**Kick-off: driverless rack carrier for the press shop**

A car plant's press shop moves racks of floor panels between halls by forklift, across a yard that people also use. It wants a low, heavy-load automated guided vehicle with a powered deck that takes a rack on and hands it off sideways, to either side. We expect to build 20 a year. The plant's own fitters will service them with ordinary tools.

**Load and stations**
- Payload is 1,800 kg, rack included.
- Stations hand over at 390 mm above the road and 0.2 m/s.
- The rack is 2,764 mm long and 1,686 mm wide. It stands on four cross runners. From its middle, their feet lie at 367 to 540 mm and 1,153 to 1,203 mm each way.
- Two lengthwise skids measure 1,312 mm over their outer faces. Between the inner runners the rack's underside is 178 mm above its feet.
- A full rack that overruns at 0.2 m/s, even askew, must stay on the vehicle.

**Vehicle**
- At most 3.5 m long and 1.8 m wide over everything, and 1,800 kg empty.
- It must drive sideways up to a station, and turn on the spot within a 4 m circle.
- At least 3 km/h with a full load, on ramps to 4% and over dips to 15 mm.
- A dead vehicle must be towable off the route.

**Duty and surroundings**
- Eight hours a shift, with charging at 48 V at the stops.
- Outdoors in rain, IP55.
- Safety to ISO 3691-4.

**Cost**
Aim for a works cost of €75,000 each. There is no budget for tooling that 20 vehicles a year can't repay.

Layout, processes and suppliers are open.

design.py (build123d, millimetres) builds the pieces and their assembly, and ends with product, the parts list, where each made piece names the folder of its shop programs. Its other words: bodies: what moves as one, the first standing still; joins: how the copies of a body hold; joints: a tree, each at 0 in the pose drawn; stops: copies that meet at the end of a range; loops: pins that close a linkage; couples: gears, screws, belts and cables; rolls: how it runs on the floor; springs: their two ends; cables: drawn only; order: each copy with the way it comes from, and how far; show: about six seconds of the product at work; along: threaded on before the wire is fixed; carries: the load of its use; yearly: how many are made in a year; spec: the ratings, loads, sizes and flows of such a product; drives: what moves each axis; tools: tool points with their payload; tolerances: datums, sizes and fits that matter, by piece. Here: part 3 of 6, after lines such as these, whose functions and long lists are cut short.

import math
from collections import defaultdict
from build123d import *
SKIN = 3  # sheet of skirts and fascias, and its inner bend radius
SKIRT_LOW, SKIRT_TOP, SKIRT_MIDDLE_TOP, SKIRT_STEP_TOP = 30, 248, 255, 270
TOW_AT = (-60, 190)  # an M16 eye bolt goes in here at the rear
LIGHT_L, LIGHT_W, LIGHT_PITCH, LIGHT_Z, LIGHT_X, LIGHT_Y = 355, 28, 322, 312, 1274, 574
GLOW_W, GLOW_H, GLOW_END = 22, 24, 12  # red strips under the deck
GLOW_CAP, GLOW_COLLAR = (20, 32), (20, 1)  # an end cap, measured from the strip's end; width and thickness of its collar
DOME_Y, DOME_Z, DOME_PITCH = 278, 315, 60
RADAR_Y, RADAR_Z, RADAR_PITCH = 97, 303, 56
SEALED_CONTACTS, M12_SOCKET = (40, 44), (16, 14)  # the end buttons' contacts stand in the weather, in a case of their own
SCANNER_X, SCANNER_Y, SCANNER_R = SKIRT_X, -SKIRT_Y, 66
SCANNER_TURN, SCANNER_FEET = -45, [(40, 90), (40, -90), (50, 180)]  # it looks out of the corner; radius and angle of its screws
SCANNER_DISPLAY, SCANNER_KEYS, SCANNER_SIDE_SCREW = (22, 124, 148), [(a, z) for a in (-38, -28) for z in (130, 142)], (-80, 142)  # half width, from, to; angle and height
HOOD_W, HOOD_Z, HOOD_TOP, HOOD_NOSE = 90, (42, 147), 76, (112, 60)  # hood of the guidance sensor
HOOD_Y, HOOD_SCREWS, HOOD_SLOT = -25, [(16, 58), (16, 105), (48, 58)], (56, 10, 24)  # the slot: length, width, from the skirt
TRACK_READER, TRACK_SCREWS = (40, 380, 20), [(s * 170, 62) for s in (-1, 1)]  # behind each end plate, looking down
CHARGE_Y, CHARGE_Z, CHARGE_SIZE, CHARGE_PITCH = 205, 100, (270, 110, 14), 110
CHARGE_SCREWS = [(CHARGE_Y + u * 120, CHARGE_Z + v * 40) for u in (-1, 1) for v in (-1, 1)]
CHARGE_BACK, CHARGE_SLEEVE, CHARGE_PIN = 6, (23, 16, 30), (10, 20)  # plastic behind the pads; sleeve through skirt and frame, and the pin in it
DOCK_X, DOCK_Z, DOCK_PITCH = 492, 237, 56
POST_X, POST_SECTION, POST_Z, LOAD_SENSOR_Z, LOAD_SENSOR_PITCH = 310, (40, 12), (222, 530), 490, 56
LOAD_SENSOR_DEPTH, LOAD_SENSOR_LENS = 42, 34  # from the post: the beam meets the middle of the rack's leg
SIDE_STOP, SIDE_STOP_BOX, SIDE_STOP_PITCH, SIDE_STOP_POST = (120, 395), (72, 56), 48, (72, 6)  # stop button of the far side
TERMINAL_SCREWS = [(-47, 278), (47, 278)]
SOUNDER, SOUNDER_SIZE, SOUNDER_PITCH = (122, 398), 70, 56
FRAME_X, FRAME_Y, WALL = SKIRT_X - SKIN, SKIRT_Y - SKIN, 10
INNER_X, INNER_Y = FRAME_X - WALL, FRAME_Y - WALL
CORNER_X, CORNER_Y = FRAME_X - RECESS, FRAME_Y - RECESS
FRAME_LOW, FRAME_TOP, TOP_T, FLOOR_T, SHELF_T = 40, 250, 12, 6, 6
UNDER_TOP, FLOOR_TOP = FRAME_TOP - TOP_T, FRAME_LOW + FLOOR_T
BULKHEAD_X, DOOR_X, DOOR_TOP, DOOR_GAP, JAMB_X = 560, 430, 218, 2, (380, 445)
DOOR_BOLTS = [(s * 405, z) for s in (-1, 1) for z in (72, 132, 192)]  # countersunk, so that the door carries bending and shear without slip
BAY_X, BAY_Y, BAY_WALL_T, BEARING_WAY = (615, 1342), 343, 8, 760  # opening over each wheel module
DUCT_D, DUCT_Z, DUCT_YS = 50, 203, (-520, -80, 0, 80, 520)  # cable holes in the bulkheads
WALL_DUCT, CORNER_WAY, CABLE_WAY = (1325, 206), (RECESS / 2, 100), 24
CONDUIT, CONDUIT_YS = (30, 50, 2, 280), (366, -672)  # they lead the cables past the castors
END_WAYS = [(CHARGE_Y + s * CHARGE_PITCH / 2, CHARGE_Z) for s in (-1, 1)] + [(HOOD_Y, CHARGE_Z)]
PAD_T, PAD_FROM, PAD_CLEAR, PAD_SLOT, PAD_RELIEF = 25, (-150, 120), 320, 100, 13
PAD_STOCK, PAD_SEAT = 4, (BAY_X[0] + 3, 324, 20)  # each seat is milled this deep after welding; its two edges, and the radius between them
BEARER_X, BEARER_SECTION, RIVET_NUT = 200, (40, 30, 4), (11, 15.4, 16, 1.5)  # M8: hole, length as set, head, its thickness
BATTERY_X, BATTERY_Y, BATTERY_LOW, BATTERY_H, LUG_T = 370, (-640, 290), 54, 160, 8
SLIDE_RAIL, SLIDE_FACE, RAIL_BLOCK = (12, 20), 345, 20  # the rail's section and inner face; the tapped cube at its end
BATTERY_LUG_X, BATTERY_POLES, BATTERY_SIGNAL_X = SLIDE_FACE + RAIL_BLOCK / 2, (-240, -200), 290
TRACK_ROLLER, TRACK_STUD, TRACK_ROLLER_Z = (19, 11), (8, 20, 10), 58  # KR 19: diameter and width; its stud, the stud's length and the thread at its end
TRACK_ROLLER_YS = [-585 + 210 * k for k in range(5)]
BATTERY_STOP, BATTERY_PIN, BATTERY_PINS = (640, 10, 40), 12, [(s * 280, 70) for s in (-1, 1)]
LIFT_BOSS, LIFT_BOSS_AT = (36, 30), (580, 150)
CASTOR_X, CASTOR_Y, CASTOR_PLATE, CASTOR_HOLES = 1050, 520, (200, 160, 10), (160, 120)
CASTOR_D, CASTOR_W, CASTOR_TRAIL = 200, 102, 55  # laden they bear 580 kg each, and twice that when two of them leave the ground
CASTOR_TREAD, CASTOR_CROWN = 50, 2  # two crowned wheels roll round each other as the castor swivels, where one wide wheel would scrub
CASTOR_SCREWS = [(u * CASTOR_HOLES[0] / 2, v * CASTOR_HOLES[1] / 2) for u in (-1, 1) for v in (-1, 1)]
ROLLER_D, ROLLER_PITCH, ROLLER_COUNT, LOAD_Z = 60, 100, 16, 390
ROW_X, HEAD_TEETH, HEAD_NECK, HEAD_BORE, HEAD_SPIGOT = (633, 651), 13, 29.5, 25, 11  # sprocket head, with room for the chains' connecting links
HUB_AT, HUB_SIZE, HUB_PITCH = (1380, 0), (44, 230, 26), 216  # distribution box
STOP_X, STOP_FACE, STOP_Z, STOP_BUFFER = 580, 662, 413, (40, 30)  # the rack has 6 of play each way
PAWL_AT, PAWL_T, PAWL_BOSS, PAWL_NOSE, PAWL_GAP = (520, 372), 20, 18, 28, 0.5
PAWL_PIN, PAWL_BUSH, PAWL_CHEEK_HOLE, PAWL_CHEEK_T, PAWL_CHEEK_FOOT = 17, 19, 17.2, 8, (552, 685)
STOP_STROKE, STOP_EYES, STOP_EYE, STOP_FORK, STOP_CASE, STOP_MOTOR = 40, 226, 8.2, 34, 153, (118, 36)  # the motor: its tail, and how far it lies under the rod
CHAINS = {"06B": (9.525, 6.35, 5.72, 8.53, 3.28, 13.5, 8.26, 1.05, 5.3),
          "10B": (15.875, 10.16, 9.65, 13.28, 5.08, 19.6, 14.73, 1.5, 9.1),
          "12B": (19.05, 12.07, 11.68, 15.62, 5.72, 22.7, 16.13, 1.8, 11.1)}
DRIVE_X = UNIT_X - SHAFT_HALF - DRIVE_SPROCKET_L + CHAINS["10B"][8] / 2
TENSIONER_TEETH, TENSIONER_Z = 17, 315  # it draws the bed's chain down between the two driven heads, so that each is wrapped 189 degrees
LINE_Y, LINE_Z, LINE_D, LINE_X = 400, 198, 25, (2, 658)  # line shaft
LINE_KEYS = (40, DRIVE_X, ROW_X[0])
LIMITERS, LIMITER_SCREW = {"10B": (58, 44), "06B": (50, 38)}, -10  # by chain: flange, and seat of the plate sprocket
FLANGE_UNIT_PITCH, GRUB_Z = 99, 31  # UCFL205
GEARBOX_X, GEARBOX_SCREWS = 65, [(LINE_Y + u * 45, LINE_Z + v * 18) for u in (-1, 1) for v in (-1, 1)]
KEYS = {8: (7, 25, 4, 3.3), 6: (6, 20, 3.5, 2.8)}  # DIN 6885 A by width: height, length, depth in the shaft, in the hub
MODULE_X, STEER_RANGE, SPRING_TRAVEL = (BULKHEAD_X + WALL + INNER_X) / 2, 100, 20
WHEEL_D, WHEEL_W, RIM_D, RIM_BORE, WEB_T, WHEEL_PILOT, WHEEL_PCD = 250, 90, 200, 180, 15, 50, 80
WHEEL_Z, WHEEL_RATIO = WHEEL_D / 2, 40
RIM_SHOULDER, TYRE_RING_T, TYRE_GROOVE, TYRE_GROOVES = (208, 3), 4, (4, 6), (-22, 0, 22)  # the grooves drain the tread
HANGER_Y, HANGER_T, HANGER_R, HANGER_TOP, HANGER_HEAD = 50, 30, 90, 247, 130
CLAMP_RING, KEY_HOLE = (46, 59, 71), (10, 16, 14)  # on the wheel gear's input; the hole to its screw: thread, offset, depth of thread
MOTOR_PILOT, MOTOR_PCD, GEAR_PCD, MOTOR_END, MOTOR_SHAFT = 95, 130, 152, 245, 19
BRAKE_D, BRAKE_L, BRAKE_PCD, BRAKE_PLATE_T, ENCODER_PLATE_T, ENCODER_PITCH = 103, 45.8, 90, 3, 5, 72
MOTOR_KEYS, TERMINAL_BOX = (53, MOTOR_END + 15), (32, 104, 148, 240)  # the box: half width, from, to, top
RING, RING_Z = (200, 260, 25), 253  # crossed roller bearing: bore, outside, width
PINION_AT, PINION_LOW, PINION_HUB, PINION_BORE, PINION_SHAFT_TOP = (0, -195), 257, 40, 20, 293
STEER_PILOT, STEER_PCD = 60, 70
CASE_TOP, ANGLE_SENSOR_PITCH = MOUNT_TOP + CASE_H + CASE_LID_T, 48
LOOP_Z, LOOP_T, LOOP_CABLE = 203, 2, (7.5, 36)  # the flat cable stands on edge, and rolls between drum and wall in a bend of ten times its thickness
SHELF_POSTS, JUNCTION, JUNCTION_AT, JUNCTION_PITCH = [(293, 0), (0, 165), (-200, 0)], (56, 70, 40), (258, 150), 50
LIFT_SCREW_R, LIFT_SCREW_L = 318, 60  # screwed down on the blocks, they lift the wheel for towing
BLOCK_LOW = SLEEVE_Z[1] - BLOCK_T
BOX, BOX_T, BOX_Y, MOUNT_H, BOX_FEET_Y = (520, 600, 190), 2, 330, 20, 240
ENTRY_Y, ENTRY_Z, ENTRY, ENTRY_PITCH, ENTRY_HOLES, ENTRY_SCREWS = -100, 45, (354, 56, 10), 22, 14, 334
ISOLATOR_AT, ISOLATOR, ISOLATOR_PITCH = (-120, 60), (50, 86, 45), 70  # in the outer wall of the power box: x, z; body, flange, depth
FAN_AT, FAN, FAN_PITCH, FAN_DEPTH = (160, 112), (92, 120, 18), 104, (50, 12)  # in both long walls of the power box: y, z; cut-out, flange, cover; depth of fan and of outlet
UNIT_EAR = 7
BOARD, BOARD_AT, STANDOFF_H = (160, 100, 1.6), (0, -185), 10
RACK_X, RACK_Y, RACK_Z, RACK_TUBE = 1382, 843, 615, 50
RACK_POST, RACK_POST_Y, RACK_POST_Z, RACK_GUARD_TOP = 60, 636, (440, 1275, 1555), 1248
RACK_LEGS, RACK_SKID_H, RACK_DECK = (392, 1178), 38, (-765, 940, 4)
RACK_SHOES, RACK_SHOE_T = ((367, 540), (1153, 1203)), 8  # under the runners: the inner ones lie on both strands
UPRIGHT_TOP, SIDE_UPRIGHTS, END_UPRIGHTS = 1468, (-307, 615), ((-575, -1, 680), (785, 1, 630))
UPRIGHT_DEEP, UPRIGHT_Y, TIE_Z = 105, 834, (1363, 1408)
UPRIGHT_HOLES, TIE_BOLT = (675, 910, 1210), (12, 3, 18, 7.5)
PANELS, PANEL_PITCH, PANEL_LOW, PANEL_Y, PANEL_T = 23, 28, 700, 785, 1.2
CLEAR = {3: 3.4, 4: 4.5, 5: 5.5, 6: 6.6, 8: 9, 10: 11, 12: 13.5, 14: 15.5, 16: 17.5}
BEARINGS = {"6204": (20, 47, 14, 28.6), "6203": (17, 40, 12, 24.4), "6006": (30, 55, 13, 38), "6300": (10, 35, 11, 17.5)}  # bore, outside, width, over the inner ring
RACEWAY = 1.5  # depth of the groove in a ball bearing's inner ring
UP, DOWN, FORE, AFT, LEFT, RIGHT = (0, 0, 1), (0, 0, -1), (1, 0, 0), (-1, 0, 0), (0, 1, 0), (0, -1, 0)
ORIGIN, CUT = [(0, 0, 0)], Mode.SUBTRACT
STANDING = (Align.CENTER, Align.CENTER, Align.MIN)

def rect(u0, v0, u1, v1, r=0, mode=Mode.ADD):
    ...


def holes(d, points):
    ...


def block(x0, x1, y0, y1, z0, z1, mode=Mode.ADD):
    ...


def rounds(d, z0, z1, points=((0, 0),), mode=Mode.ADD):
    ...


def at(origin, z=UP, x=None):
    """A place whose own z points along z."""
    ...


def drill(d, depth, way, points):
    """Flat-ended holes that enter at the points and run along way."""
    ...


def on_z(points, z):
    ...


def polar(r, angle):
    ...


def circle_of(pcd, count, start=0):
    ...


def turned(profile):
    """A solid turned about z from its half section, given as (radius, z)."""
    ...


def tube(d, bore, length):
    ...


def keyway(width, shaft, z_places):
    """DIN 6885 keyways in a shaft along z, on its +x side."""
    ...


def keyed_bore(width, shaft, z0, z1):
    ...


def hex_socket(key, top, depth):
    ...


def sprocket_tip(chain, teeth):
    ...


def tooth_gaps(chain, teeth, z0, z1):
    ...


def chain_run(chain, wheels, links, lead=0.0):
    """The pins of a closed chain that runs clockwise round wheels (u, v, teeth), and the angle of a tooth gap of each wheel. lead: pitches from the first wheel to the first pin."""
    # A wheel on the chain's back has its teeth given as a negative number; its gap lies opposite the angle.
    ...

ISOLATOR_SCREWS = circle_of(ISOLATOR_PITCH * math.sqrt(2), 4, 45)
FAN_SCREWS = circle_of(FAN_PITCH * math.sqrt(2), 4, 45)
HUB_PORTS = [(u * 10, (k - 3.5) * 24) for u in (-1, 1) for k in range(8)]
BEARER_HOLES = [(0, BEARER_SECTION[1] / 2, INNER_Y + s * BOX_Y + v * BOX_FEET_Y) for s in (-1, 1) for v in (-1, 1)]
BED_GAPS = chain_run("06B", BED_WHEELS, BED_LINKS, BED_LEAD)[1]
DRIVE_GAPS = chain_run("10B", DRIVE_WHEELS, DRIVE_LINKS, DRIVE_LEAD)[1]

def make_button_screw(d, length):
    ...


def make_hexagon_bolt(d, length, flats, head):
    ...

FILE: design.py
def make_standoff():
    with BuildPart() as piece:
        with BuildSketch():
            RegularPolygon(2.75, 6, major_radius=False)
        extrude(amount=STANDOFF_H)
        rounds(3, -4, 0)
        rounds(3, STANDOFF_H - 7, STANDOFF_H, mode=CUT)
    return piece.part


def make_shelf_post():
    with BuildPart() as piece:
        with BuildSketch():
            RegularPolygon(5, 6, major_radius=False)
        extrude(amount=RING_Z - LOOP_Z)
        rounds(6, 0, RING_Z - LOOP_Z + 10)
        rounds(6, 0, 14, mode=CUT)
    return piece.part


def make_track_roller_stud():
    """The rail's face is z = 0."""
    wide, (d, stud, thread) = TRACK_ROLLER[1], TRACK_STUD
    r, shank = d / 2, d / 2 - 0.01  # h7
    with BuildPart() as piece:
        add(turned([(0, -stud), (r, -stud), (r, thread - stud), (shank, thread - stud), (shank, 0), (7.5, 0), (7.5, 2), (6, 2), (6, wide - 1), (7.5, wide - 1), (7.5, wide + 1), (0, wide + 1)]))
        add(hex_socket(4, wide + 1, 4), mode=CUT)
    return piece.part


def make_track_roller():
    r, wide = TRACK_ROLLER[0] / 2, TRACK_ROLLER[1]
    return turned([(7.55, 0.6), (r, 0.6), (r, wide + 0.6), (7.55, wide + 0.6), (7.55, wide - 1.05), (6.03, wide - 1.05), (6.03, 2.05), (7.55, 2.05)])


def raceway(r, wide):
    """The row of balls is drawn as one ridge on the outer ring, which runs in the inner ring's groove"""
    middle = wide / 2
    return [(r, 0), (r, middle - RACEWAY), (r - RACEWAY, middle), (r, middle + RACEWAY), (r, wide)]


def make_inner_ring(name):
    bore, _, wide, over = BEARINGS[name]
    return turned([(bore / 2, 0), *raceway(over / 2, wide), (bore / 2, wide)])


def make_outer_ring(name):
    _, outside, wide, over = BEARINGS[name]
    return turned([(outside / 2, 0), *raceway(over / 2 + 0.05, wide), (outside / 2, wide)])


def make_slewing_ring(outer):
    """The row of crossed rollers is drawn as one ridge on the inner ring."""
    p, h, c = 113.85, 6.7, RING[2] / 2
    if outer:
        return turned([(p + 0.25, 0), (RING[1] / 2, 0), (RING[1] / 2, 2 * c), (p + 0.25, 2 * c), (p + 0.25, c + h), (p + 0.25 + h, c), (p + 0.25, c - h)])
    return turned([(RING[0] / 2, 0), (p - 0.25, 0), (p - 0.25, c - h), (p, c - h), (p + h, c), (p, c + h), (p - 0.25, c + h), (p - 0.25, 2 * c), (RING[0] / 2, 2 * c)])


def make_flange_unit():
    with BuildPart() as piece:
        with BuildSketch():
            Circle(34)
            with Locations(*circle_of(FLANGE_UNIT_PITCH, 2)):
                Circle(15.5)
            make_hull()
            holes(16, circle_of(FLANGE_UNIT_PITCH, 2))
        extrude(amount=14)
        rounds(63, 14, 27)
        rounds(33.8, 0, 27, mode=CUT)
    return piece.part


def make_flange_unit_ring():
    with BuildPart() as piece:
        rounds(33.7, 1.7, 35.8)
        rounds(LINE_D, 0, 36, mode=CUT)
        drill(6, LINE_D, AFT, [(0, 0, GRUB_Z)])
    return piece.part


def make_chain(chain, wheels, links, lead=0.0):
    """Straight-sided roller chain in place round its wheels."""
    pitch, roller, inner, over, pin, pin_l, high, plate, _ = CHAINS[chain]
    ends = circle_of(pitch, 2)
    with BuildPart() as inner_link:
        with BuildSketch(Plane.XY.offset(-over / 2), Plane.XY.offset(inner / 2)):
            SlotCenterToCenter(pitch, high)
        extrude(amount=(over - inner) / 2)
        rounds(roller, -inner / 2, inner / 2, ends)
        rounds(pin + 0.4, -pin_l, pin_l, ends, CUT)
    with BuildPart() as outer_link:
        with BuildSketch(Plane.XY.offset(-over / 2 - 0.05 - plate), Plane.XY.offset(over / 2 + 0.05)):
            SlotCenterToCenter(pitch, high)
        extrude(amount=plate)
        rounds(pin, -pin_l / 2, pin_l / 2, ends)
    pins = chain_run(chain, wheels, links, lead)[0]
    places = [Location((p + q) / 2, (0, 0, math.degrees(math.atan2(q.Y - p.Y, q.X - p.X)))) for p, q in zip(pins, pins[1:] + pins[:1])]
    return Part(Compound([(inner_link, outer_link)[k % 2].part.solid().moved(place) for k, place in enumerate(places)]).wrapped)


def make_sprocket(chain, teeth, bore, hub=0, length=0):
    """The teeth are centred on z = 0; a hub points to +z and has a keyway with a set screw over it."""
    t, tip, side = CHAINS[chain][8] / 2, sprocket_tip(chain, teeth), 0.13 * CHAINS[chain][0]
    with BuildPart() as piece:
        add(turned([(bore / 2, -t), (tip - 4 * side, -t), (tip, side - t), (tip, t - side), (tip - 4 * side, t), (bore / 2, t)]))
        add(tooth_gaps(chain, teeth, -t, t), mode=CUT)
        if hub:
            rounds(hub, t, length - t)
            keyed_bore(8, bore, -t, length)
            drill(6, hub, FORE, [(0, 0, length / 2)])
    return piece.part


def make_tensioner_sprocket():
    """With the outer ring of its bearing, which stands on z = 0."""
    _, outside, wide, _ = BEARINGS["6300"]
    with BuildPart() as piece:
        add(make_outer_ring("6300"))
        with Locations((0, 0, wide / 2)):
            add(make_sprocket("06B", TENSIONER_TEETH, outside))
        for z in (0, wide - 0.5):  # the seals lie back
            rounds(outside - 6, z, z + 0.5, mode=CUT)
    return piece.part


def make_limiter_hub(chain):
    """Friction discs and a disc spring under a ring nut grip the plate sprocket."""
    t, flange, seat = CHAINS[chain][8] / 2, LIMITERS[chain][0] / 2, LIMITERS[chain][1] / 2
    with BuildPart() as piece:
        add(turned([(0, -16), (flange, -16), (flange, -t), (seat, -t), (seat, t), (flange, t), (flange, 12), (flange - 4, 12), (flange - 4, 20), (0, 20)]))
        keyed_bore(8, LINE_D, -16, 20)
        drill(6, flange + 1, FORE, [(0, 0, LIMITER_SCREW)])
    return piece.part


# ================================================================ bought: drives and wheels
def make_conveyor_motor():
    """About the line shaft, which runs along z; the motor points to +x."""
    with BuildPart() as piece:
        with BuildSketch(Plane.XY.offset(-GEARBOX_X)):
            rect(-65, -65, 75, 62, 20)
        extrude(amount=2 * GEARBOX_X)
        with Locations(at((75, 0, 0), FORE)):
            rounds(90, 0, 135)
            rounds(80, 135, 185)  # brake and encoder
        block(110, 170, 40, 62, -25, 25)  # terminal box
        rounds(40.1, -GEARBOX_X, GEARBOX_X, mode=CUT)
        rounds(8, GEARBOX_X - 16, GEARBOX_X, [(y - LINE_Y, z - LINE_Z) for y, z in GEARBOX_SCREWS], CUT)
    return piece.part


def make_conveyor_output():
    with BuildPart() as piece:
        rounds(40, -GEARBOX_X, GEARBOX_X)
        keyed_bore(8, LINE_D, LINE_X[0], GEARBOX_X)
        keyed_bore(8, LINE_D, -GEARBOX_X, -LINE_X[0])
    return piece.part


def make_tyre():
    r, w = WHEEL_D / 2, WHEEL_W / 2  # as sold, its band is about 0.3 under the rim's size; it is drawn as pressed on
    half, floor = TYRE_GROOVE[0] / 2, r - TYRE_GROOVE[1]
    tread = [point for z in TYRE_GROOVES for point in ((r, z - half), (floor, z - half), (floor, z + half), (r, z + half))]
    return turned([(RIM_D / 2, -w), (r - 6, -w), (r, 4 - w), *tread, (r, w - 4), (r - 6, w), (RIM_D / 2, w)])


def make_wheel_gear_case():
    pilot = MOTOR_PILOT / 2 - 0.01
    with BuildPart() as piece:
        add(turned([(52.5, -17), (65, -17), (65, 38), (86, 38), (86, HANGER_Y), (pilot, HANGER_Y), (pilot, 58), (16.05, 58), (16.05, 21), (52.5, 21)]))
        rounds(10, 38, HANGER_Y, circle_of(GEAR_PCD, 4), CUT)
    return piece.part


def make_wheel_gear_output():
    web = WEB_T - WHEEL_W / 2
    with BuildPart() as piece:
        add(turned([(0, web - 8), (WHEEL_PILOT / 2, web - 8), (WHEEL_PILOT / 2, web), (52.45, web), (52.45, 20), (0, 20)]))
        rounds(10, web, web + 20, circle_of(WHEEL_PCD, 6), CUT)
    return piece.part


def make_wheel_gear_input():
    with BuildPart() as piece:
        rounds(32, 20.5, CLAMP_RING[1])
        rounds(*CLAMP_RING)
        keyed_bore(6, MOTOR_SHAFT, 38, CLAMP_RING[2])
        drill(4, CLAMP_RING[0], FORE, [(8, KEY_HOLE[1], sum(CLAMP_RING[1:]) / 2)])  # the socket of its screw
    return piece.part


def make_traction_stator():
    face = HANGER_Y + HANGER_T
    with BuildPart() as piece:
        with BuildSketch(Plane.XY.offset(face)):
            RectangleRounded(110, 110, 8)
            holes(CLEAR[8], circle_of(MOTOR_PCD, 4, 45))
        extrude(amount=12)
        rounds(MOTOR_PILOT - 0.02, face - 4, face)
        rounds(108, face + 12, MOTOR_END)
        half, near, far, top = TERMINAL_BOX
        block(-half, half, WHEEL_Z - top, -40, near, far)
        rounds(70, 102, 222, mode=CUT)
        rounds(MOTOR_SHAFT + 0.1, face - 4, MOTOR_END, mode=CUT)
        rounds(5, MOTOR_END - 14, MOTOR_END, circle_of(BRAKE_PCD, 3, 90), CUT)
    return piece.part


def make_traction_rotor():
    with BuildPart() as piece:
        rounds(MOTOR_SHAFT, 40, MOTOR_END + 29)
        rounds(69, 102.1, 221.9)
        rounds(10, MOTOR_END + 29, MOTOR_END + 71)
        add(keyway(6, MOTOR_SHAFT, MOTOR_KEYS), mode=CUT)
    return piece.part


def make_brake_body():
    with BuildPart() as piece:
        rounds(BRAKE_D, 0, BRAKE_PLATE_T)  # hardened friction plate
        rounds(BRAKE_D - 1, BRAKE_PLATE_T + 7.2, BRAKE_PLATE_T + 13.2)  # armature, released: the disc runs free
        rounds(BRAKE_D, BRAKE_PLATE_T + 13.2, BRAKE_L)
        rounds(9, 0, BRAKE_L, circle_of(BRAKE_PCD, 3, 90))
        add(make_brake_seal(), mode=CUT)
        rounds(31, 0, BRAKE_L, mode=CUT)
        rounds(5.3, 0, BRAKE_L, circle_of(BRAKE_PCD, 3, 90), CUT)
    return piece.part


def make_brake_disc():
    with BuildPart() as piece:
        rounds(79, BRAKE_PLATE_T + 0.1, BRAKE_PLATE_T + 7.1)
        rounds(30, BRAKE_PLATE_T + 7, BRAKE_PLATE_T + 20)
        keyed_bore(6, MOTOR_SHAFT, 0, BRAKE_L)
    return piece.part


def make_brake_seal():
    """Its bead lies in a groove of the magnet body."""
    r = BRAKE_D / 2
    return turned([(r, 0), (r + 1.5, 0), (r + 1.5, 23), (r - 1.5, 23), (r - 1.5, 20), (r, 20)])


def make_encoder_case():
    with BuildPart() as piece:
        with BuildSketch():
            SlotCenterToCenter(ENCODER_PITCH, 14)
            holes(CLEAR[4], circle_of(ENCODER_PITCH, 2))
        extrude(amount=3)
        rounds(58, 0, 28)
        rounds(18.1, 0, 25, mode=CUT)
    return piece.part


def make_encoder_hub():
    return tube(18, 10, 24)


def make_steering_motor():
    """Its flange is z = 0."""
    with BuildPart() as piece:
        rounds(STEER_PILOT - 0.02, 0, 3)
        rounds(80, -78, 0)
        with BuildSketch(Plane.XY.offset(-78)):
            RectangleRounded(60, 60, 7)
        extrude(amount=-90)
        rounds(56, -192, -168)  # absolute encoder
        with Locations(at((0, -28, -130), RIGHT)):
            rounds(20, 0, 10)
        block(-42, -30, -14, 14, -165, -140)  # socket
        rounds(25.1, -20, 3, mode=CUT)
        rounds(6, -14, 0, circle_of(STEER_PCD, 4, 45), CUT)
    return piece.part


def make_steering_output():
    top = PINION_SHAFT_TOP - RING_Z
    with BuildPart() as piece:
        rounds(25, -19.9, PINION_LOW - RING_Z)
        rounds(PINION_BORE, 0, top)
        add(keyway(6, PINION_BORE, [20]), mode=CUT)
        rounds(8, top - 15, top, mode=CUT)
    return piece.part


def make_limit_switch():
    with BuildPart() as piece:
        block(-17, 17, -9, 9, 0, 5)
        block(-7, 7, -9, 9, 5, 12)
        rounds(CLEAR[4], 0, 5, circle_of(24, 2), CUT)
    return piece.part


def make_angle_sensor():
    with BuildPart() as piece:
        with BuildSketch():
            SlotCenterToCenter(ANGLE_SENSOR_PITCH, 12)
            holes(CLEAR[4], circle_of(ANGLE_SENSOR_PITCH, 2))
        extrude(amount=3)
        rounds(34, 0, 15)
    return piece.part


def make_castor_plate():
    with BuildPart() as piece:
        with BuildSketch(Plane.XY.offset(UNDER_TOP)):
            RectangleRounded(*CASTOR_PLATE[:2], 12)
            holes(CLEAR[12], CASTOR_SCREWS)
        extrude(amount=-CASTOR_PLATE[2])
        rounds(130, 216, UNDER_TOP - CASTOR_PLATE[2])
        rounds(40, 208, 216)
    return piece.part


def make_castor_fork():
    inside, leg = CASTOR_W / 2 + 1.1, 8
    with BuildPart() as piece:
        rounds(130, 206, 215.95)
        block(-40, 38, -inside - leg, inside + leg, 206, 214)
        with BuildSketch(Plane.XZ.offset(inside), Plane.XZ.offset(-inside - leg)):
            Polygon((38, 206), (-40, 206), (-CASTOR_TRAIL - 18, CASTOR_D / 2), (-CASTOR_TRAIL - 12, CASTOR_D / 2 - 20), (18 - CASTOR_TRAIL, CASTOR_D / 2 - 20), align=None)
        extrude(amount=leg)
        with Locations(at((-CASTOR_TRAIL, 0, CASTOR_D / 2), LEFT)):
            rounds(25, -inside - leg - 3, inside + leg + 3)
            rounds(40, -0.9, 0.9)  # spacer between the wheels
        rounds(40.1, 207.9, 216, mode=CUT)
    return piece.part


def make_castor_wheel():
    """z = 0 is the castor's middle."""
    r, near, far = CASTOR_D / 2, CASTOR_W / 2 - CASTOR_TREAD, CASTOR_W / 2
    edge, middle = r - CASTOR_CROWN, (near + far) / 2
    with BuildPart() as piece:
        with BuildSketch(Plane.XZ):
            with BuildLine():
                ThreePointArc((edge, near), (r, middle), (edge, far))
                Polyline((edge, far), (78, far), (78, middle + 6), (32, middle + 6), (32, far + 1), (12.53, far + 1), (12.53, near), (32, near), (32, middle - 6), (78, middle - 6), (78, near), (edge, near))
            make_face()
        revolve(axis=Axis.Z)
    return piece.part


def fork(x, way):
    """A clevis about an eye at x; its throat lies toward way."""
    gap = PAWL_T / 2 + PAWL_GAP
    rounds(20, -STOP_FORK / 2, STOP_FORK / 2, [(x, 0)])
    block(x, x + way * 28, -10, 10, -STOP_FORK / 2, STOP_FORK / 2)
    block(x - way * 11, x + way * 20, -11, 11, -gap, gap, CUT)
    rounds(STOP_EYE, -STOP_FORK, STOP_FORK, [(x, 0)], CUT)


def make_stop_actuator():
    """Its rear eye is the origin, and its rod runs along x."""
    tail, under = STOP_MOTOR
    with BuildPart() as piece:
        fork(0, 1)
        block(22, STOP_CASE, -18, 18, -18, 18)
        block(22, 48, -under - 18, 0, -18, 18)  # gearing
        with Locations(at((0, -under, 0), FORE)):
            rounds(34, 48, tail)  # motor
        drill(16.1, STOP_CASE - 35, AFT, [(STOP_CASE, 0, 0)])
    return piece.part


def make_stop_actuator_rod():
    with BuildPart() as piece:
        fork(STOP_EYES, -1)
        with Locations(at((35 + STOP_STROKE, 0, 0), FORE)):
            rounds(16, 0, STOP_EYES - STOP_STROKE - 60)
    return piece.part


def make_stop_buffer():
    r, h = STOP_BUFFER[0] / 2, STOP_BUFFER[1]
    return turned([(0, -20), (4, -20), (4, 0), (r, 0), (r, h - 2), (r - 2, h), (0, h)])


# ================================================================ bought: electrics, sensors and lights
def make_battery():
    """It runs on the rebates along its sides. Two pins locate its far end, and its lugs are screwed to the rails' ends"""
    low, (near, far) = BATTERY_LOW, BATTERY_Y
    step, track = SLIDE_FACE - TRACK_ROLLER[1] - 3, TRACK_ROLLER_Z + TRACK_ROLLER[0] / 2
    with BuildPart() as piece:
        block(-BATTERY_X, BATTERY_X, near, far, low, low + BATTERY_H)
        for s in (-1, 1):
            block(s * step, s * BATTERY_X, near, far, low, track, CUT)
            block(s * (step - 20), s * BATTERY_X, near - LUG_T, near, FLOOR_TOP + 3, track + 25)
            drill(CLEAR[8], LUG_T, RIGHT, [(s * BATTERY_LUG_X, near, TRACK_ROLLER_Z)])
        with Locations(*[at((x, far, z), LEFT) for x, z in BATTERY_PINS]):
            add(turned([(0, 0), (BATTERY_PIN / 2, 0), (BATTERY_PIN / 2, 12), (2, 22), (0, 22)]))
        block(-90, 90, near - 30, near, low + 90, low + 110)  # handle
        block(-76, 76, near - 20, near, low + 90, low + 110, CUT)
        for x in (*BATTERY_POLES, -BATTERY_SIGNAL_X, BATTERY_SIGNAL_X):  # keyed sockets
            block(x - 14, x + 14, far, far + 16, low + 70, low + 100)
    return piece.part


def make_unit(length, width, height):
    """A drive or controller in its case, with two ears, cooling ribs and a row of sockets"""
    with BuildPart() as piece:
        block(-length / 2 - 2 * UNIT_EAR, length / 2 + 2 * UNIT_EAR, -width / 2, width / 2, 0, 4)
        block(-length / 2, length / 2, -width / 2, width / 2, 4, height)
        with Locations((0, -width / 6, height)):
            with GridLocations(12, 0, length // 12 - 1, 1):
                Box(5, 0.6 * width, 12, mode=CUT)
        block(8 - length / 2, length / 2 - 8, width / 4, width / 2 - 3, height - 8, height, CUT)
        rounds(CLEAR[5], 0, 4, circle_of(length + 2 * UNIT_EAR, 2), CUT)
    return piece.part


def make_rubber_mount():
    with BuildPart() as piece:
        rounds(30, 0, MOUNT_H)
        rounds(8, -20, MOUNT_H + 20)
    return piece.part


def make_entry_plate():
    with BuildPart() as piece:  # a membrane shuts each hole and grips its cable; the holes are drawn open
        with BuildSketch():
            RectangleRounded(*ENTRY[:2], 8)
            with GridLocations(ENTRY_PITCH, 0, ENTRY_HOLES, 1):
                Circle(8, mode=CUT)
            holes(CLEAR[5], circle_of(ENTRY_SCREWS, 2))
        extrude(amount=ENTRY[2])
    return piece.part


def make_cable_gland(thread, flats, height, bore):
    with BuildPart() as piece:  # its seal closes on the cables, and is drawn open
        with BuildSketch():
            RegularPolygon(flats / 2, 6, major_radius=False)
        extrude(amount=7)
        rounds(flats - 1, 7, height)
        rounds(thread, -9, 0)
        rounds(bore, -9, height, mode=CUT)
    return piece.part


def make_drain_plug():
    with BuildPart() as piece:  # its filter lets water out and none in, and is not drawn
        add(make_hexagon_bolt(12, 6, 17, 7))
        rounds(8, -6, 7, mode=CUT)
    return piece.part


def make_loop_junction():
    with BuildPart() as piece:
        Box(*JUNCTION, align=STANDING)
        fillet(piece.edges().filter_by(Axis.Z), 6)
        rounds(5, 0, 12, circle_of(JUNCTION_PITCH, 2, 90), CUT)
    return piece.part


def make_filter(deep):
    """A louvred cover over a filter mat; what stands in the box is deep. The way of the air through it is not drawn"""
    cut, flange, t = FAN
    with BuildPart() as piece:
        with BuildSketch():
            RectangleRounded(flange, flange, 6)
            holes(CLEAR[5], FAN_SCREWS)
        extrude(amount=5)
        block(-cut / 2, cut / 2, -cut / 2, cut / 2, -deep, t)
        with Locations((0, 0, t)):
            with GridLocations(0, 11, 1, 7):
                Box(cut - 12, 6, 2 * t - 10, mode=CUT)
    return piece.part


def make_cable_bush(hole, wall=WALL):
    r = hole / 2
    return turned([(r - 2, -wall), (r, -wall), (r, 0), (r + 2, 0), (r + 2, 2), (r - 2, 2)])


def make_distribution_box():
    x, y, z = HUB_SIZE
    with BuildPart() as piece:
        Box(x, y, 5, align=STANDING)
        Box(x, y - 28, z - 8, align=STANDING)
        rounds(12, 0, z, HUB_PORTS)
        rounds(CLEAR[4], 0, 5, circle_of(HUB_PITCH, 2, 90), CUT)
    return piece.part


def make_isolator():
    """Its flange lies on z = 0, with the handle above."""
    body, flange, deep = ISOLATOR
    with BuildPart() as piece:
        with BuildSketch():
            RectangleRounded(flange, flange, 8)
            holes(CLEAR[5], ISOLATOR_SCREWS)
        extrude(amount=10)
        block(-body / 2, body / 2, -body / 2, body / 2, -deep, 0)
        rounds(56, 10, 18)
        block(-7, 7, -26, 26, 18, 38)
    return piece.part


def make_antenna():
    return turned([(0, -14), (8, -14), (8, 0), (42, 0), (42, 10), (34, 26), (16, 32), (0, 33)])


def make_scanner_body():
    """About its axis, looking along +x."""
    low, (half, *display), (x, z) = FRAME_LOW + SHELF_T, SCANNER_DISPLAY, SCANNER_SIDE_SCREW
    with BuildPart() as piece:
        with BuildSketch(Plane.XY.offset(low)):
            Circle(SCANNER_R - 2)
            rect(-95, -50, 0, 50, 8)
        extrude(amount=156 - low)
        block(-95, -58, -36, 36, 156, 215)  # neck behind the window
        with Locations((0, 0, 156)):
            Cone(44, 56, 42, align=STANDING)  # window
        block(SCANNER_R - 8, SCANNER_R, -half, half, *display, CUT)
        with Locations(*[at((0, 0, high), (*polar(1, angle), 0), UP) for angle, high in SCANNER_KEYS]):
            rounds(7, SCANNER_R - 4, SCANNER_R - 1)
        with Locations(*[at((x, s * 50, z), (0, s, 0)) for s in (-1, 1)]):
            add(make_button_screw(5, 4))
        rounds(5, low, low + 12, [polar(*foot) for foot in SCANNER_FEET], CUT)
    return piece.part


def make_scanner_ring():
    with BuildPart() as piece:
        rounds(2 * SCANNER_R, 156, 162)
        rounds(2 * SCANNER_R - 16, 156, 162, mode=CUT)
        block(-SCANNER_R, -35, -SCANNER_R, SCANNER_R, 156, 162, CUT)
    return piece.part


def make_scanner_cap():
    with BuildPart() as piece:
        add(turned([(0, 198), (SCANNER_R - 6, 198), (SCANNER_R, 205), (SCANNER_R, 220), (SCANNER_R - 4, 224), (0, 224)]))
        block(-95, -58, -36, 36, 156, 215, CUT)
    return piece.part


def make_light_strip():
    with BuildPart() as piece:
        with BuildSketch():
            SlotOverall(LIGHT_L, LIGHT_W)
            holes(CLEAR[3], circle_of(LIGHT_PITCH, 2))
        extrude(amount=5)
        with BuildSketch(Plane.XY.offset(5)):  # lens
            SlotOverall(LIGHT_PITCH - 24, LIGHT_W - 10)
        extrude(amount=5)
        fillet(piece.edges().group_by(Axis.Z)[-1], 3)
    return piece.part


def glow_section(over=0, mode=Mode.ADD):
    rect(-GLOW_W / 2 - over, 0, GLOW_W / 2 + over, GLOW_H + over, 4 + over, mode)


def make_glow_strip(length):
    with BuildPart() as piece:
        with BuildSketch(Plane.YZ):
            glow_section()
        extrude(amount=length / 2 - GLOW_CAP[1], both=True)
    return piece.part


def make_glow_caps(length):
    """Each cap has a foot for its screw, and a collar that laps over the strip."""
    (outer, inner), (lap, thick) = GLOW_CAP, GLOW_COLLAR
    with BuildPart() as piece:
        with BuildSketch(Plane.YZ.offset(length / 2 - outer)):
            glow_section()
        extrude(amount=outer - inner)
        with BuildSketch(Plane.YZ.offset(length / 2 - inner - lap)):
            glow_section(thick)
            glow_section(mode=CUT)
            rect(-GLOW_W, 0, GLOW_W, 6, mode=CUT)
        extrude(amount=lap + 2)
        block(length / 2 - inner, length / 2, -GLOW_W / 2, GLOW_W / 2, 0, 5)
        rounds(CLEAR[4], 0, 5, [(length / 2 - GLOW_END, 0)], CUT)
        mirror(about=Plane.YZ)
    return piece.part


def make_ultrasonic_dome():
    with BuildPart() as piece:
        rounds(94, 0, 32)
        fillet(piece.edges().group_by(Axis.Z)[-1], 5)
        rounds(66, 32, 72)
        fillet(piece.edges().group_by(Axis.Z)[-1], 30)
        rounds(4, 0, 10, circle_of(DOME_PITCH, 2, 90), CUT)
    return piece.part

def make_radar_unit():
    with BuildPart() as piece:
        Box(64, 92, 46, align=STANDING)
        fillet(piece.edges().filter_by(Axis.Z), 5)
        rounds(4, 0, 10, circle_of(RADAR_PITCH, 2, 90), CUT)
    return piece.part


def make_guidance_sensor():
    """In its hood's frame."""
    half, high = HOOD_W / 2 - SKIN, HOOD_Z[1] - HOOD_Z[0]
    face = ((HOOD_TOP - 2, 8), (HOOD_NOSE[0] - 4, HOOD_Z[1] - HOOD_NOSE[1] - 2))
    with BuildPart() as piece:
        with BuildSketch(Plane.XZ):
            Polygon((6, 8), *face, (HOOD_TOP - 2, high - 4), (6, high - 4), align=None)
        extrude(amount=half, both=True)
        with Locations(at(((face[0][0] + face[1][0]) / 2, 0, (face[0][1] + face[1][1]) / 2), (face[1][1] - face[0][1], 0, face[0][0] - face[1][0]))):
            Box(50, 60, 8, mode=CUT)  # window
            with Locations((0, -15, -4), (0, 15, -4)):  # lenses
                Cone(11, 9, 3, align=STANDING)
        for s in (-1, 1):
            drill(4, 10, (0, -s, 0), [(x, s * half, HOOD_Z[1] - z) for x, z in HOOD_SCREWS])
    return piece.part


def make_track_reader():
    """It lies against the end plate at x = 0"""
    deep, wide, high = TRACK_READER
    low = SKIRT_LOW + 2
    with BuildPart() as piece:
        block(-deep, 0, -wide / 2, wide / 2, low, low + high)
        for y, z in TRACK_SCREWS:
            block(-5, 0, y - 12, y + 12, low, z + 10)
            drill(CLEAR[6], 5, AFT, [(0, y, z)])
    return piece.part


def make_charging_block():
    with BuildPart() as piece:
        with BuildSketch():
            RectangleRounded(*CHARGE_SIZE[:2], 6)
            holes(CLEAR[6], [(y - CHARGE_Y, z - CHARGE_Z) for y, z in CHARGE_SCREWS])
        extrude(amount=CHARGE_SIZE[2])
        rounds(CHARGE_SLEEVE[0], -CHARGE_SLEEVE[2], 0, circle_of(CHARGE_PITCH, 2))
        rounds(CHARGE_SLEEVE[1], -CHARGE_SLEEVE[2], 4 - CHARGE_PIN[1], circle_of(CHARGE_PITCH, 2), CUT)  # the cables' plugs latch in here
        add(make_charging_pads(), mode=CUT)
    return piece.part


def make_charging_pads():
    """They are moulded into the block, which is closed behind them."""
    with BuildPart() as piece:
        with Locations(*on_z(circle_of(CHARGE_PITCH, 2), CHARGE_BACK)):
            Box(40, 70, CHARGE_SIZE[2] + 1 - CHARGE_BACK, align=STANDING)
            Box(50, 80, 3, align=STANDING)
        rounds(CHARGE_PIN[0], -CHARGE_PIN[1], CHARGE_BACK, circle_of(CHARGE_PITCH, 2))
    return piece.part


def make_dock_sensor():
    with BuildPart() as piece:
        block(-36, 36, -10, 10, 0, 6)
        block(-20, 20, -10, 36, 0, 52)
        rounds(22, 49, 52, [(0, 16)], CUT)  # lens
        rounds(CLEAR[5], 0, 6, [(u * DOCK_PITCH / 2, -4) for u in (-1, 1)], CUT)
    return piece.part


def make_dock_sensor_hood():
    with BuildPart() as piece:
        block(-23, 23, 12, 39, 8, 60)
        block(-20, 20, 12, 36, 8, 60, CUT)
    return piece.part


def make_reflector():
    with BuildPart() as piece:
        block(-9, 9, -36, 36, 0, 5)
        rounds(CLEAR[4], 0, 5, circle_of(LOAD_SENSOR_PITCH, 2, 90), CUT)
    return piece.part


def make_load_sensor():
    """It looks along x, at a leg of the rack"""
    with BuildPart() as piece:
        add(make_reflector())
        block(-9, 9, -22, 22, 5, LOAD_SENSOR_DEPTH)
        drill(12, 1.5, AFT, [(9, 0, LOAD_SENSOR_LENS)])  # lens
    return piece.part


def make_stop_box():
    side, deep = SIDE_STOP_BOX
    with BuildPart() as piece:
        Box(side, side, deep, align=STANDING)
        fillet(piece.edges().filter_by(Axis.Z), 6)
        rounds(22, deep - 16, deep, mode=CUT)
        rounds(5, 0, 12, circle_of(SIDE_STOP_PITCH * math.sqrt(2), 4, 45), CUT)
    return piece.part


def make_stop_button():
    with BuildPart() as piece:
        rounds(40, 20, 39)
        fillet(piece.edges().group_by(Axis.Z)[-1], 9)
        rounds(18, 11, 20)
        rounds(29.5, 0, 11)
        rounds(22, -16, 0)
    return piece.part


def make_push_button():
    with BuildPart() as piece:
        rounds(29.5, 0, 11)
        chamfer(piece.edges().group_by(Axis.Z)[-1], 2)
        rounds(22.5, 11, 12)
        rounds(22, -16, 0)
    return piece.part


def make_key_switch():
    with BuildPart() as piece:
        rounds(30, 0, 9)
        chamfer(piece.edges().group_by(Axis.Z)[-1], 1.5)
        rounds(22, -16, 0)
        rounds(19, 9, 11)
        with BuildSketch(Plane.YZ):  # key
            rect(-4, 10, 4, 24)
            rect(-12, 22, 12, 42, 7)
        extrude(amount=1.5, both=True)
    return piece.part


def make_contact_block():
    """With its fixing ring, which bears on the panel's back at z = 0."""
    with BuildPart() as piece:
        rounds(29, -6, 0)
        block(-15, 15, -19, 19, -44, -6)
        rounds(22, -16, 0, mode=CUT)
    return piece.part


def make_sealed_contact_block():
    """Its gasket bears on the panel's back at z = 0"""
    (d, deep), (socket_d, socket_l) = SEALED_CONTACTS, M12_SOCKET
    with BuildPart() as piece:
        rounds(d, -deep, 0)
        fillet(piece.edges().group_by(Axis.Z)[0], 4)
        rounds(socket_d, -deep - socket_l, -deep)
        rounds(22, -16, 0, mode=CUT)
    return piece.part


def make_sounder():
    with BuildPart() as piece:
        with BuildSketch():
            RectangleRounded(SOUNDER_SIZE, SOUNDER_SIZE, 6)
            holes(CLEAR[4], circle_of(SOUNDER_PITCH * math.sqrt(2), 4, 45))
        extrude(amount=4)
        rounds(62, 4, 10)
        rounds(49, -30, 0)
        rounds(5, 7, 10, circle_of(30, 6) + [(0, 0)], CUT)
    return piece.part


def make_terminal_strip():
    with BuildPart() as piece:
        block(-60, 60, -10, 10, 0, 28)
        rounds(5, 0, 10, [(x, 0) for x, _ in TERMINAL_SCREWS], CUT)
    return piece.part


# ================================================================ cargo: a press-shop rack with floor panels
def strut(a, b, across, deep):
    with Locations(at(a, tuple(Vector(b) - Vector(a)), across)):
        Box(deep, 34, (Vector(b) - Vector(a)).length, align=STANDING)


def make_rack_frame():
    t, p, low = RACK_TUBE, RACK_POST, RACK_Z - RACK_TUBE + 3
    post_x, skid_low, skid_top = RACK_X - p / 2, LOAD_Z + RACK_SHOE_T, LOAD_Z + RACK_SKID_H
    with BuildPart() as piece:
        block(0, RACK_X, RACK_Y - t, RACK_Y, low, RACK_Z)
        block(RACK_X - t, RACK_X, 0, RACK_Y, low, RACK_Z)
        for y in (RACK_POST_Y, 230):
            block(0, RACK_X, y - t / 2, y + t / 2, low, RACK_Z)
        block(985, 985 + t, 230, RACK_POST_Y, low, RACK_Z)
        block(post_x - p / 2, RACK_X, RACK_POST_Y - p / 2, RACK_POST_Y + p / 2, *RACK_POST_Z[:2])
        rounds(40, RACK_POST_Z[0] - 26, RACK_POST_Z[0], [(post_x, RACK_POST_Y)])  # stacking foot
        strut((post_x + 8, 275, RACK_Z - 20), (post_x + 8, RACK_POST_Y - 10, 1030), FORE, 36)
        block(RACK_LEGS[0] - t / 2, RACK_LEGS[1] + t / 2, RACK_POST_Y - p / 2, RACK_POST_Y + 20, skid_low, skid_top)  # skid
        strut((RACK_LEGS[1] + 10, RACK_POST_Y, skid_low + 18), (post_x - 15, RACK_POST_Y, 500), LEFT, 36)
        for x in RACK_LEGS:
            block(x - t / 2, x + t / 2, 0, RACK_POST_Y + p / 2, skid_low, skid_top)  # runner
            block(x - t / 2, x + t / 2, RACK_POST_Y - 20, RACK_POST_Y + p / 2, skid_top, low)
            block(x - t / 2, x + t / 2, 0, 60, skid_top, low)
            block(x - t / 2, x + t / 2, 0, RACK_POST_Y, low, RACK_Z - 8)
        for near, far in RACK_SHOES:
            with BuildSketch(Plane.YZ.offset(near)):
                Polygon((0, LOAD_Z), (RACK_POST_Y - 10, LOAD_Z), (RACK_POST_Y + 20, skid_low), (0, skid_low), align=None)
            extrude(amount=far - near)
        mirror(about=Plane.XZ)
        mirror(about=Plane.YZ)
        block(RACK_DECK[0], RACK_DECK[1], -RACK_Y, RACK_Y, RACK_Z, RACK_Z + RACK_DECK[2])
        with BuildSketch(Plane.XZ.offset(-RACK_POST_Y - 10)):  # tie-down lug
            with Locations((1275, RACK_Z + 50)):
                SlotOverall(170, 56, rotation=90)
            holes(18, [(1275, RACK_Z + 100)])
        extrude(amount=10)
    return piece.part


def make_rack_guards():
    t, p = RACK_TUBE, RACK_POST
    with BuildPart() as piece:
        block(RACK_X - p, RACK_X, RACK_POST_Y - p / 2, RACK_POST_Y + p / 2, *RACK_POST_Z[1:])  # post tip
        block(RACK_X - p, RACK_X, RACK_Y - t, RACK_Y, RACK_Z, RACK_GUARD_TOP)  # hoop
        block(RACK_X - p, RACK_X, RACK_POST_Y + p / 2, RACK_Y, RACK_GUARD_TOP - t, RACK_GUARD_TOP)
        block(RACK_X - p - 70, RACK_X - p, RACK_POST_Y - t / 2, RACK_POST_Y + t / 2, 938, 985)  # rest for the folded post
        mirror(about=Plane.XZ)
        mirror(about=Plane.YZ)
    return piece.part


def make_rack_upright():
    """A perforated channel on a bolted foot; it opens toward -x."""
    low, deep = RACK_Z + RACK_DECK[2], UPRIGHT_DEEP
    with BuildPart() as piece:
        with BuildSketch(Plane.XZ):
            Polygon((0, low), (deep, low), (deep, UPRIGHT_TOP), (30, UPRIGHT_TOP), (0, UPRIGHT_TOP - 40), align=None)
            holes(10, [(deep - 42, PANEL_LOW + k * PANEL_PITCH) for k in range(PANELS)])
        extrude(amount=25, both=True)
        block(0, deep - 4, -21, 21, low, UPRIGHT_TOP, CUT)
        drill(10, 4, AFT, [(deep, 0, z) for z in UPRIGHT_HOLES])
        block(-20, deep + 6, -62, 62, low, low + 12)
        rounds(16, low + 12, low + 38, [(x, y) for x in (0, deep - 8) for y in (-46, 46)])
    return piece.part


def make_rack_ties():
    """The bars that tie each side upright to the nearest one at the end."""
    with BuildPart() as piece:
        for x, (face, way, y) in zip(SIDE_UPRIGHTS, END_UPRIGHTS):
            back = face + way * UPRIGHT_DEEP
            block(x - way * 25, back + way * 6, UPRIGHT_Y, UPRIGHT_Y + 6, *TIE_Z)
            block(back, back + way * 6, y - 25, UPRIGHT_Y, *TIE_Z)
            with Locations(at((x, UPRIGHT_Y + 6, sum(TIE_Z) / 2), LEFT), at((back + way * 6, y, sum(TIE_Z) / 2), (way, 0, 0))):
                add(make_hexagon_bolt(*TIE_BOLT))
        mirror(about=Plane.XZ)
    return piece.part


def make_panel_stack():
    x0, x1, near = END_UPRIGHTS[0][0], END_UPRIGHTS[1][0], 718
    wings = [(SIDE_UPRIGHTS[0] + 27, -180), (0, SIDE_UPRIGHTS[1] - 27)]
    line = [(0, 30), (70, 30), (130, 0), (330, 0), (350, 9), (420, 9), (440, 0), (PANEL_Y, 0)]  # tunnel and bead
    with BuildPart() as panel:
        with BuildSketch(Plane.YZ.offset(x0)):
            Polygon(*[(y, z - PANEL_T) for y, z in line], *line[::-1], align=None)
        extrude(amount=x1 - x0)
        for a, b in ((x0, wings[0][0]), (wings[0][1], wings[1][0]), (wings[1][1], x1)):
            block(a, b, near, PANEL_Y, -5, 5, CUT)
        for a, b in wings:  # sill flanges
            block(a, b, PANEL_Y - PANEL_T, PANEL_Y, 4 - PANEL_PITCH, 0)
        with BuildSketch(Plane.XZ.offset(-PANEL_Y)):
            Polygon((448, -13), (490, -13), (502, 1), (436, 1), align=None)
        extrude(amount=40, mode=CUT)
        mirror(about=Plane.XZ)
    return Part(Compound([panel.part.solid().moved(Pos(0, 0, PANEL_LOW + k * PANEL_PITCH)) for k in range(PANELS)]).wrapped)


# ================================================================ where each copy lies, what holds it and how it goes in
PLACES, BODIES, SCREWS = defaultdict(list), defaultdict(list, frame=[]), {f"Set screw M{size}": {"bought": f"ISO4026 M{size}"} for size in ("6x6", "10x10", f"12x{LIFT_SCREW_L}")}
JOINS, JOINTS, LOOPS, COUPLES, STOPS, SPRINGS, DRIVES, WHEELS, GROUPS = [], [], [], [], [], [], [], [], []
HERE, HOOD_PLACE = Location(), at((HOOD_Y, HOOD_Z[1], SKIN), RIGHT, UP)
ENDS = {"front": 1, "rear": -1}
STOPS_DOWN = {f"load stop {k}": -STOP_STROKE for k in (1, 2, 3, 4)}
# Cap screws are class 12.9, the others 10.9. In tapped holes and weld nuts they go in with thread locker, which also seals the boxes' walls; it is not listed as a join
STANDARDS = {"Screw": "ISO4762", "Button screw": "ISO7380", "Countersunk screw": "ISO10642"}


def half_turn(end):
    return Rot(0, 0, 90 - 90 * ENDS[end])


def last(name):
    return f"{name}-{len(PLACES[name])}"


def join(copy, kind, *others):
    JOINS.extend([copy, other, kind] for other in others)


class Bench:
    """A run of assembly steps. Places and ways are given in the bench's own frame; copies go to its body."""

    def __init__(self, place=HERE, body="frame", steps=None):
        self.place, self.body, self.steps = place, body, [] if steps is None else steps

    def moved(self, place=HERE, body=None):
        return Bench(self.place * place, body or self.body, self.steps)

    def aside(self, place=HERE, body=None):
        return Bench(self.place * place, body or self.body)

    def point(self, p=(0, 0, 0)):
        return [round(v, 4) for v in (self.place * Pos(*p)).position]

    def way(self, v):
        return [round(u, 6) for u in (self.place * Pos(*v)).position - self.place.position]

    def copy(self, name, place=HERE, body=None):
        PLACES[name].append(self.place * place)
        BODIES[body or self.body].append(f"{name}-{len(PLACES[name])}")
        return BODIES[body or self.body][-1]

    def step(self, copies, way=None, travel=0, path=None):
        how = {"path": [self.way(move) for move in path]} if path else {"from": self.way(way), "travel": travel} if way else {}
        self.steps.append({"put": list(copies), **how})

    def put(self, name, place=HERE, way=None, travel=0, path=None, **joins):
        return self.several(name, [place], way, travel, path, **joins)[0]

    def unit(self, parts, place=HERE, way=None, travel=0, path=None):
        """The parts of one bought unit, as {name: body}."""
        copies = [self.copy(name, place, body) for name, body in parts.items()]
        self.step(copies, way, travel, path)
        return copies

    def several(self, name, places, way=None, travel=0, path=None, **joins):
        copies = [self.copy(name, place) for place in places]
        self.step(copies, way, travel, path)
        for kind, others in joins.items():
            for copy in copies:
                join(copy, kind, *others)
        return copies

    def screws(self, d, length, way, points, kind="Screw", path=None):
        """way: from the work toward the heads."""
        name = f"{kind} M{d}x{length}"
        SCREWS[name] = {"bought": f"{STANDARDS[kind]} M{d}x{length}", "finish": "zinc steel"}
        return self.several(name, [at(p, way) for p in points], way, length + 2, path)

    def weld_nuts(self, d, sheet, points):
        self.several(f"Weld nut M{d}", [at(p, DOWN) for p in points], DOWN, 10, weld=[sheet])

    def wind(self, name, place):
        copy = self.copy(name, place, "frame")
        self.steps.append({"put": [copy], "in_place": "wound"})
        return copy

    def fit(self, group, name, way=None, travel=0, path=None):
        """Brings in what was built aside."""
        GROUPS.append(name)
        name = f"{name} {GROUPS.count(name)}"
        self.steps.append({"group": name, "steps": group.steps})
        self.step(["@" + name], way, travel, path)

    def joint(self, name, kind, on, origin=(0, 0, 0), axis=UP, **more):
        """The body that moves has the joint's name."""
        JOINTS.append({"name": name, "type": kind, "on": on, "moves": name, "at": self.point(origin), "axis": self.way(axis), **more})
        return name

    def key(self, width, shaft, z):
        return self.put(f"Key {width}", at((shaft / 2 - KEYS[width][2], 0, z), FORE, UP), FORE, 10)

    def set_screw(self, shaft, z):
        height, _, depth, _ = KEYS[8]
        self.put("Set screw M6x6", at((shaft / 2 - depth + height + 6, 0, z), FORE), FORE, 22)


def lengthwise(x, y, z, s, phase):
    """The frame of a shaft that points along s * x, with its keyway or tooth gap at phase."""
    return at((x, y, z), (s, 0, 0), (0, *polar(1, phase)))


def stop_lane(deck, v):
    """x runs outward along the rack's way, and y up."""
    return deck.moved(at((STOP_X, 0, 0), (v, 0, 0), (0, v, 0)))


def weld_frame(shop):
    floor = shop.put("Floor plate", Pos(0, 0, FRAME_LOW))
    for s in (-1, 1):
        rail = shop.put("Slide rail", Pos(s * (SLIDE_FACE + SLIDE_RAIL[0] / 2), 0, FLOOR_TOP), UP, 30, weld=[floor])
        shop.put("Rail block", at((s * BATTERY_LUG_X, BATTERY_Y[0] + RAIL_BLOCK, 0), RIGHT), UP, 30, weld=[floor, rail])
    shop.put("Battery stop", Pos(0, BATTERY_Y[1] + BATTERY_STOP[1] / 2 + 2, FLOOR_TOP), UP, 50, weld=[floor])
    shop.put("Motor plate", at((GEARBOX_X, 0, 0), FORE), UP, 50, weld=[floor])
    bulkheads = [shop.put("Bulkhead", at((x, 0, 0), FORE), UP, 220, weld=[floor]) for x in (BULKHEAD_X, -BULKHEAD_X - WALL)]
    sides = [shop.moved(half_turn(end)).put(name, at((0, -INNER_Y, 0), RIGHT), RIGHT, 40, weld=[floor, *bulkheads]) for end, name in zip(ENDS, ("Side plate", "Closed side plate"))]
    shop.several("Door jamb", [at((0, WALL - INNER_Y, 0), RIGHT), at((0, -INNER_Y, 0), LEFT, AFT)], UP, 220, weld=[floor, sides[0]])
    shop.put("Button post", at((0, INNER_Y, 0), RIGHT), UP, 50, weld=sides[1:])
    ways = []
    for end, bulkhead, near, far in zip(ENDS, bulkheads, sides, sides[::-1]):
        b = shop.moved(half_turn(end))
        walls = [b.put("Bay wall", at((0, y, 0), RIGHT), UP, 220, weld=[bulkhead]) for y in (-BAY_Y, BAY_Y + BAY_WALL_T)]
        back = b.put("Corner plate", at((CORNER_X - WALL, -INNER_Y, 0), FORE), FORE, 200, weld=[near])
        cheek = b.put("Corner plate", at((CORNER_X, WALL - CORNER_Y, 0), RIGHT), FORE, 200, weld=[back])
        plate = b.put("End plate", at((INNER_X, 0, 0), FORE), FORE, 40, weld=[cheek, far, *walls])
        for turn, corner in ((0, [bulkhead, walls[1]]), (180, [plate, walls[0]])):
            b.put("Module pad", Pos(MODULE_X, 0, BLOCK_LOW + PAD_STOCK - PAD_T) * Rot(0, 0, turn), UP, 100, weld=corner)
        if end == "rear":
            b.put("Lifting boss", at((INNER_X, *TOW_AT), AFT), UP, 100, weld=[plate])
        b.put("Scanner shelf", Pos(0, 0, FRAME_LOW), FORE, 200, weld=[back, cheek])
        top = b.put("Top plate", Pos(0, 0, UNDER_TOP), UP, 40, weld=[near, far, plate, bulkhead, back, cheek, *walls])
        b.several("Conduit", [at((CASTOR_X - CONDUIT[3] / 2, y, UNDER_TOP - CONDUIT[1] / 2), FORE) for y in CONDUIT_YS], DOWN, 220, weld=[top])
        for s in (-1, 1):
            b.put("Lifting boss", Pos(LIFT_BOSS_AT[0], s * LIFT_BOSS_AT[1], FRAME_TOP), UP, 30, weld=[top])
            b.put("Sensor post", at((s * POST_X, POST_SECTION[1] - INNER_Y, 0), RIGHT), UP, 50, weld=[near])
            lane, gap = stop_lane(b, s), PAWL_T / 2 + PAWL_GAP
            for name in ("Pawl cheek", "Toggle cheek"):  # one jig holds all four by their holes; they are welded from outside
                lane.several(name, [Pos(0, 0, gap), Pos(0, 0, -gap - PAWL_CHEEK_T)], LEFT, 30, weld=[top])
            lane.put("Actuator lug", Pos(0, 0, -PAWL_T / 2), LEFT, 30, weld=[top])
        bearer = b.put("Box bearer", at((BEARER_X, -INNER_Y, FRAME_TOP - RIVET_NUT[3] - BEARER_SECTION[1] / 2), LEFT, AFT), UP, 50, weld=sides)
        ways.append((b, bearer, bulkhead, back, plate, walls[1]))
    for b, bearer, bulkhead, back, _, wall in ways:  # after painting
        b.several("Rivet nut", [Pos(BEARER_X, y - INNER_Y, FRAME_TOP - RIVET_NUT[3]) for *_, y in BEARER_HOLES], UP, 20, crimp=[bearer])
        b.several("Duct bush", [at((BULKHEAD_X, y, DUCT_Z), AFT) for y in DUCT_YS], path=[(-240, 0, 0), (0, 0, 120)], press=[bulkhead])
        b.put("Cable bush", at((CORNER_X, CORNER_WAY[0] - INNER_Y, CORNER_WAY[1]), FORE), FORE, 200, press=[back])
        b.put("Duct bush", at((WALL_DUCT[0], BAY_Y + BAY_WALL_T, WALL_DUCT[1]), LEFT), path=[(0, 30, 0), (0, 0, -220)], press=[wall])
    shop.put("Cable bush", at((INNER_X, *END_WAYS[2]), AFT), path=[(-30, 0, 0), (0, 0, -130)], press=[ways[0][4]])


def fit_battery(shop):
    for s in (-1, 1):
        for y in TRACK_ROLLER_YS:
            b = shop.moved(at((s * SLIDE_FACE, y, TRACK_ROLLER_Z), (-s, 0, 0)))
            ring = b.joint(f"track roller {len(PLACES['Track roller']) + 1}", "hinge", "frame", (0, 0, TRACK_ROLLER[1] / 2))
            b.unit({"Track roller stud": None, "Track roller": ring}, HERE, UP, 30)
            b.put("Plain nut M8", at((0, 0, -SLIDE_RAIL[0]), DOWN), DOWN, 15)
    shop.put("Battery", HERE, RIGHT, 1050)
    shop.screws(8, 20, RIGHT, [(s * BATTERY_LUG_X, BATTERY_Y[0] - LUG_T, TRACK_ROLLER_Z) for s in (-1, 1)])
    side = shop.moved(at((0, -INNER_Y, 0), RIGHT))
    side.put("Battery door", HERE, UP, 30)
    side.screws(12, 20, UP, on_z(DOOR_BOLTS, WALL), "Countersunk screw")


def fit_conveyor_drive(shop):
    phase = BED_GAPS[3]
    case, output = shop.copy("Conveyor motor", at((0, LINE_Y, LINE_Z), FORE)), shop.copy("Conveyor motor output", lengthwise(0, LINE_Y, LINE_Z, 1, phase), "conveyor")
    shop.step([case, output], UP, 150)
    shop.screws(8, 25, FORE, [(GEARBOX_X + WALL, y, z) for y, z in GEARBOX_SCREWS])
    shop.joint("conveyor", "hinge", "frame", (0, LINE_Y, LINE_Z), FORE, after=STOPS_DOWN)
    DRIVES.append({"joint": "conveyor", "by": [case, output], "rated": 110, "peak": 220, "speed": 257, "brake": True})
    for s in ENDS.values():
        line = shop.moved(lengthwise(0, LINE_Y, LINE_Z, s, phase), "conveyor")
        hub, plate = line.copy("Torque limiter", Pos(0, 0, DRIVE_X)), shop.copy("Limiter sprocket", lengthwise(s * DRIVE_X, LINE_Y, LINE_Z, s, DRIVE_GAPS[0]), "conveyor")
        shop.step([hub, plate], UP, 150)
        join(hub, "clamp", plate)  # the plate slips between its linings at 100 N m, twice what a full load asks; here both turn as one
        shaft = line.aside()
        shaft.put("Line shaft")
        for z in LINE_KEYS[:2]:
            shaft.key(8, LINE_D, z)
        line.fit(shaft, "half shaft", path=[(0, 0, 650), shop_way(line, (0, 0, -200))])
        line.set_screw(LINE_D, DRIVE_X + LIMITER_SCREW)
        face = shop.moved(at((s * (BULKHEAD_X + WALL), LINE_Y, LINE_Z), (s, 0, 0)))
        from_below = [(0, 0, 100), shop_way(face, (0, 30, 0)), shop_way(face, (0, 0, -250))]
        face.step([face.copy("Flange bearing"), line.copy("Flange bearing ring", Pos(0, 0, BULKHEAD_X + WALL))], path=from_below)
        face.screws(14, 45, UP, on_z(circle_of(FLANGE_UNIT_PITCH, 2), 14), path=from_below)
        face.several("Nut M14", [at((*p, -WALL), DOWN) for p in circle_of(FLANGE_UNIT_PITCH, 2)], path=[(0, 0, -30), shop_way(face, (0, 0, 120))])
        line.put("Set screw M6x6", at((-LINE_D / 2 - 6, 0, BULKHEAD_X + WALL + GRUB_Z), AFT), path=[(-10, 0, 0), *[shop_way(line, v) for v in ((s * 100, 0, 0), (0, 0, -250))]])
        line.key(8, LINE_D, LINE_KEYS[2])
        hub, plate = line.unit({"Bed limiter": None, "Bed sprocket": None}, Pos(0, 0, ROW_X[0]), UP, 50)
        join(hub, "clamp", plate)  # this one slips at 45 N m: 1.5 kN in the 06B chain, a sixth of what breaks it
        line.set_screw(LINE_D, ROW_X[0] + LIMITER_SCREW)


def shop_way(bench, v):
    """A way of the vehicle, in the bench's frame."""
    return tuple(Vector(v).dot(Vector(bench.way(axis))) for axis in (FORE, LEFT, UP))
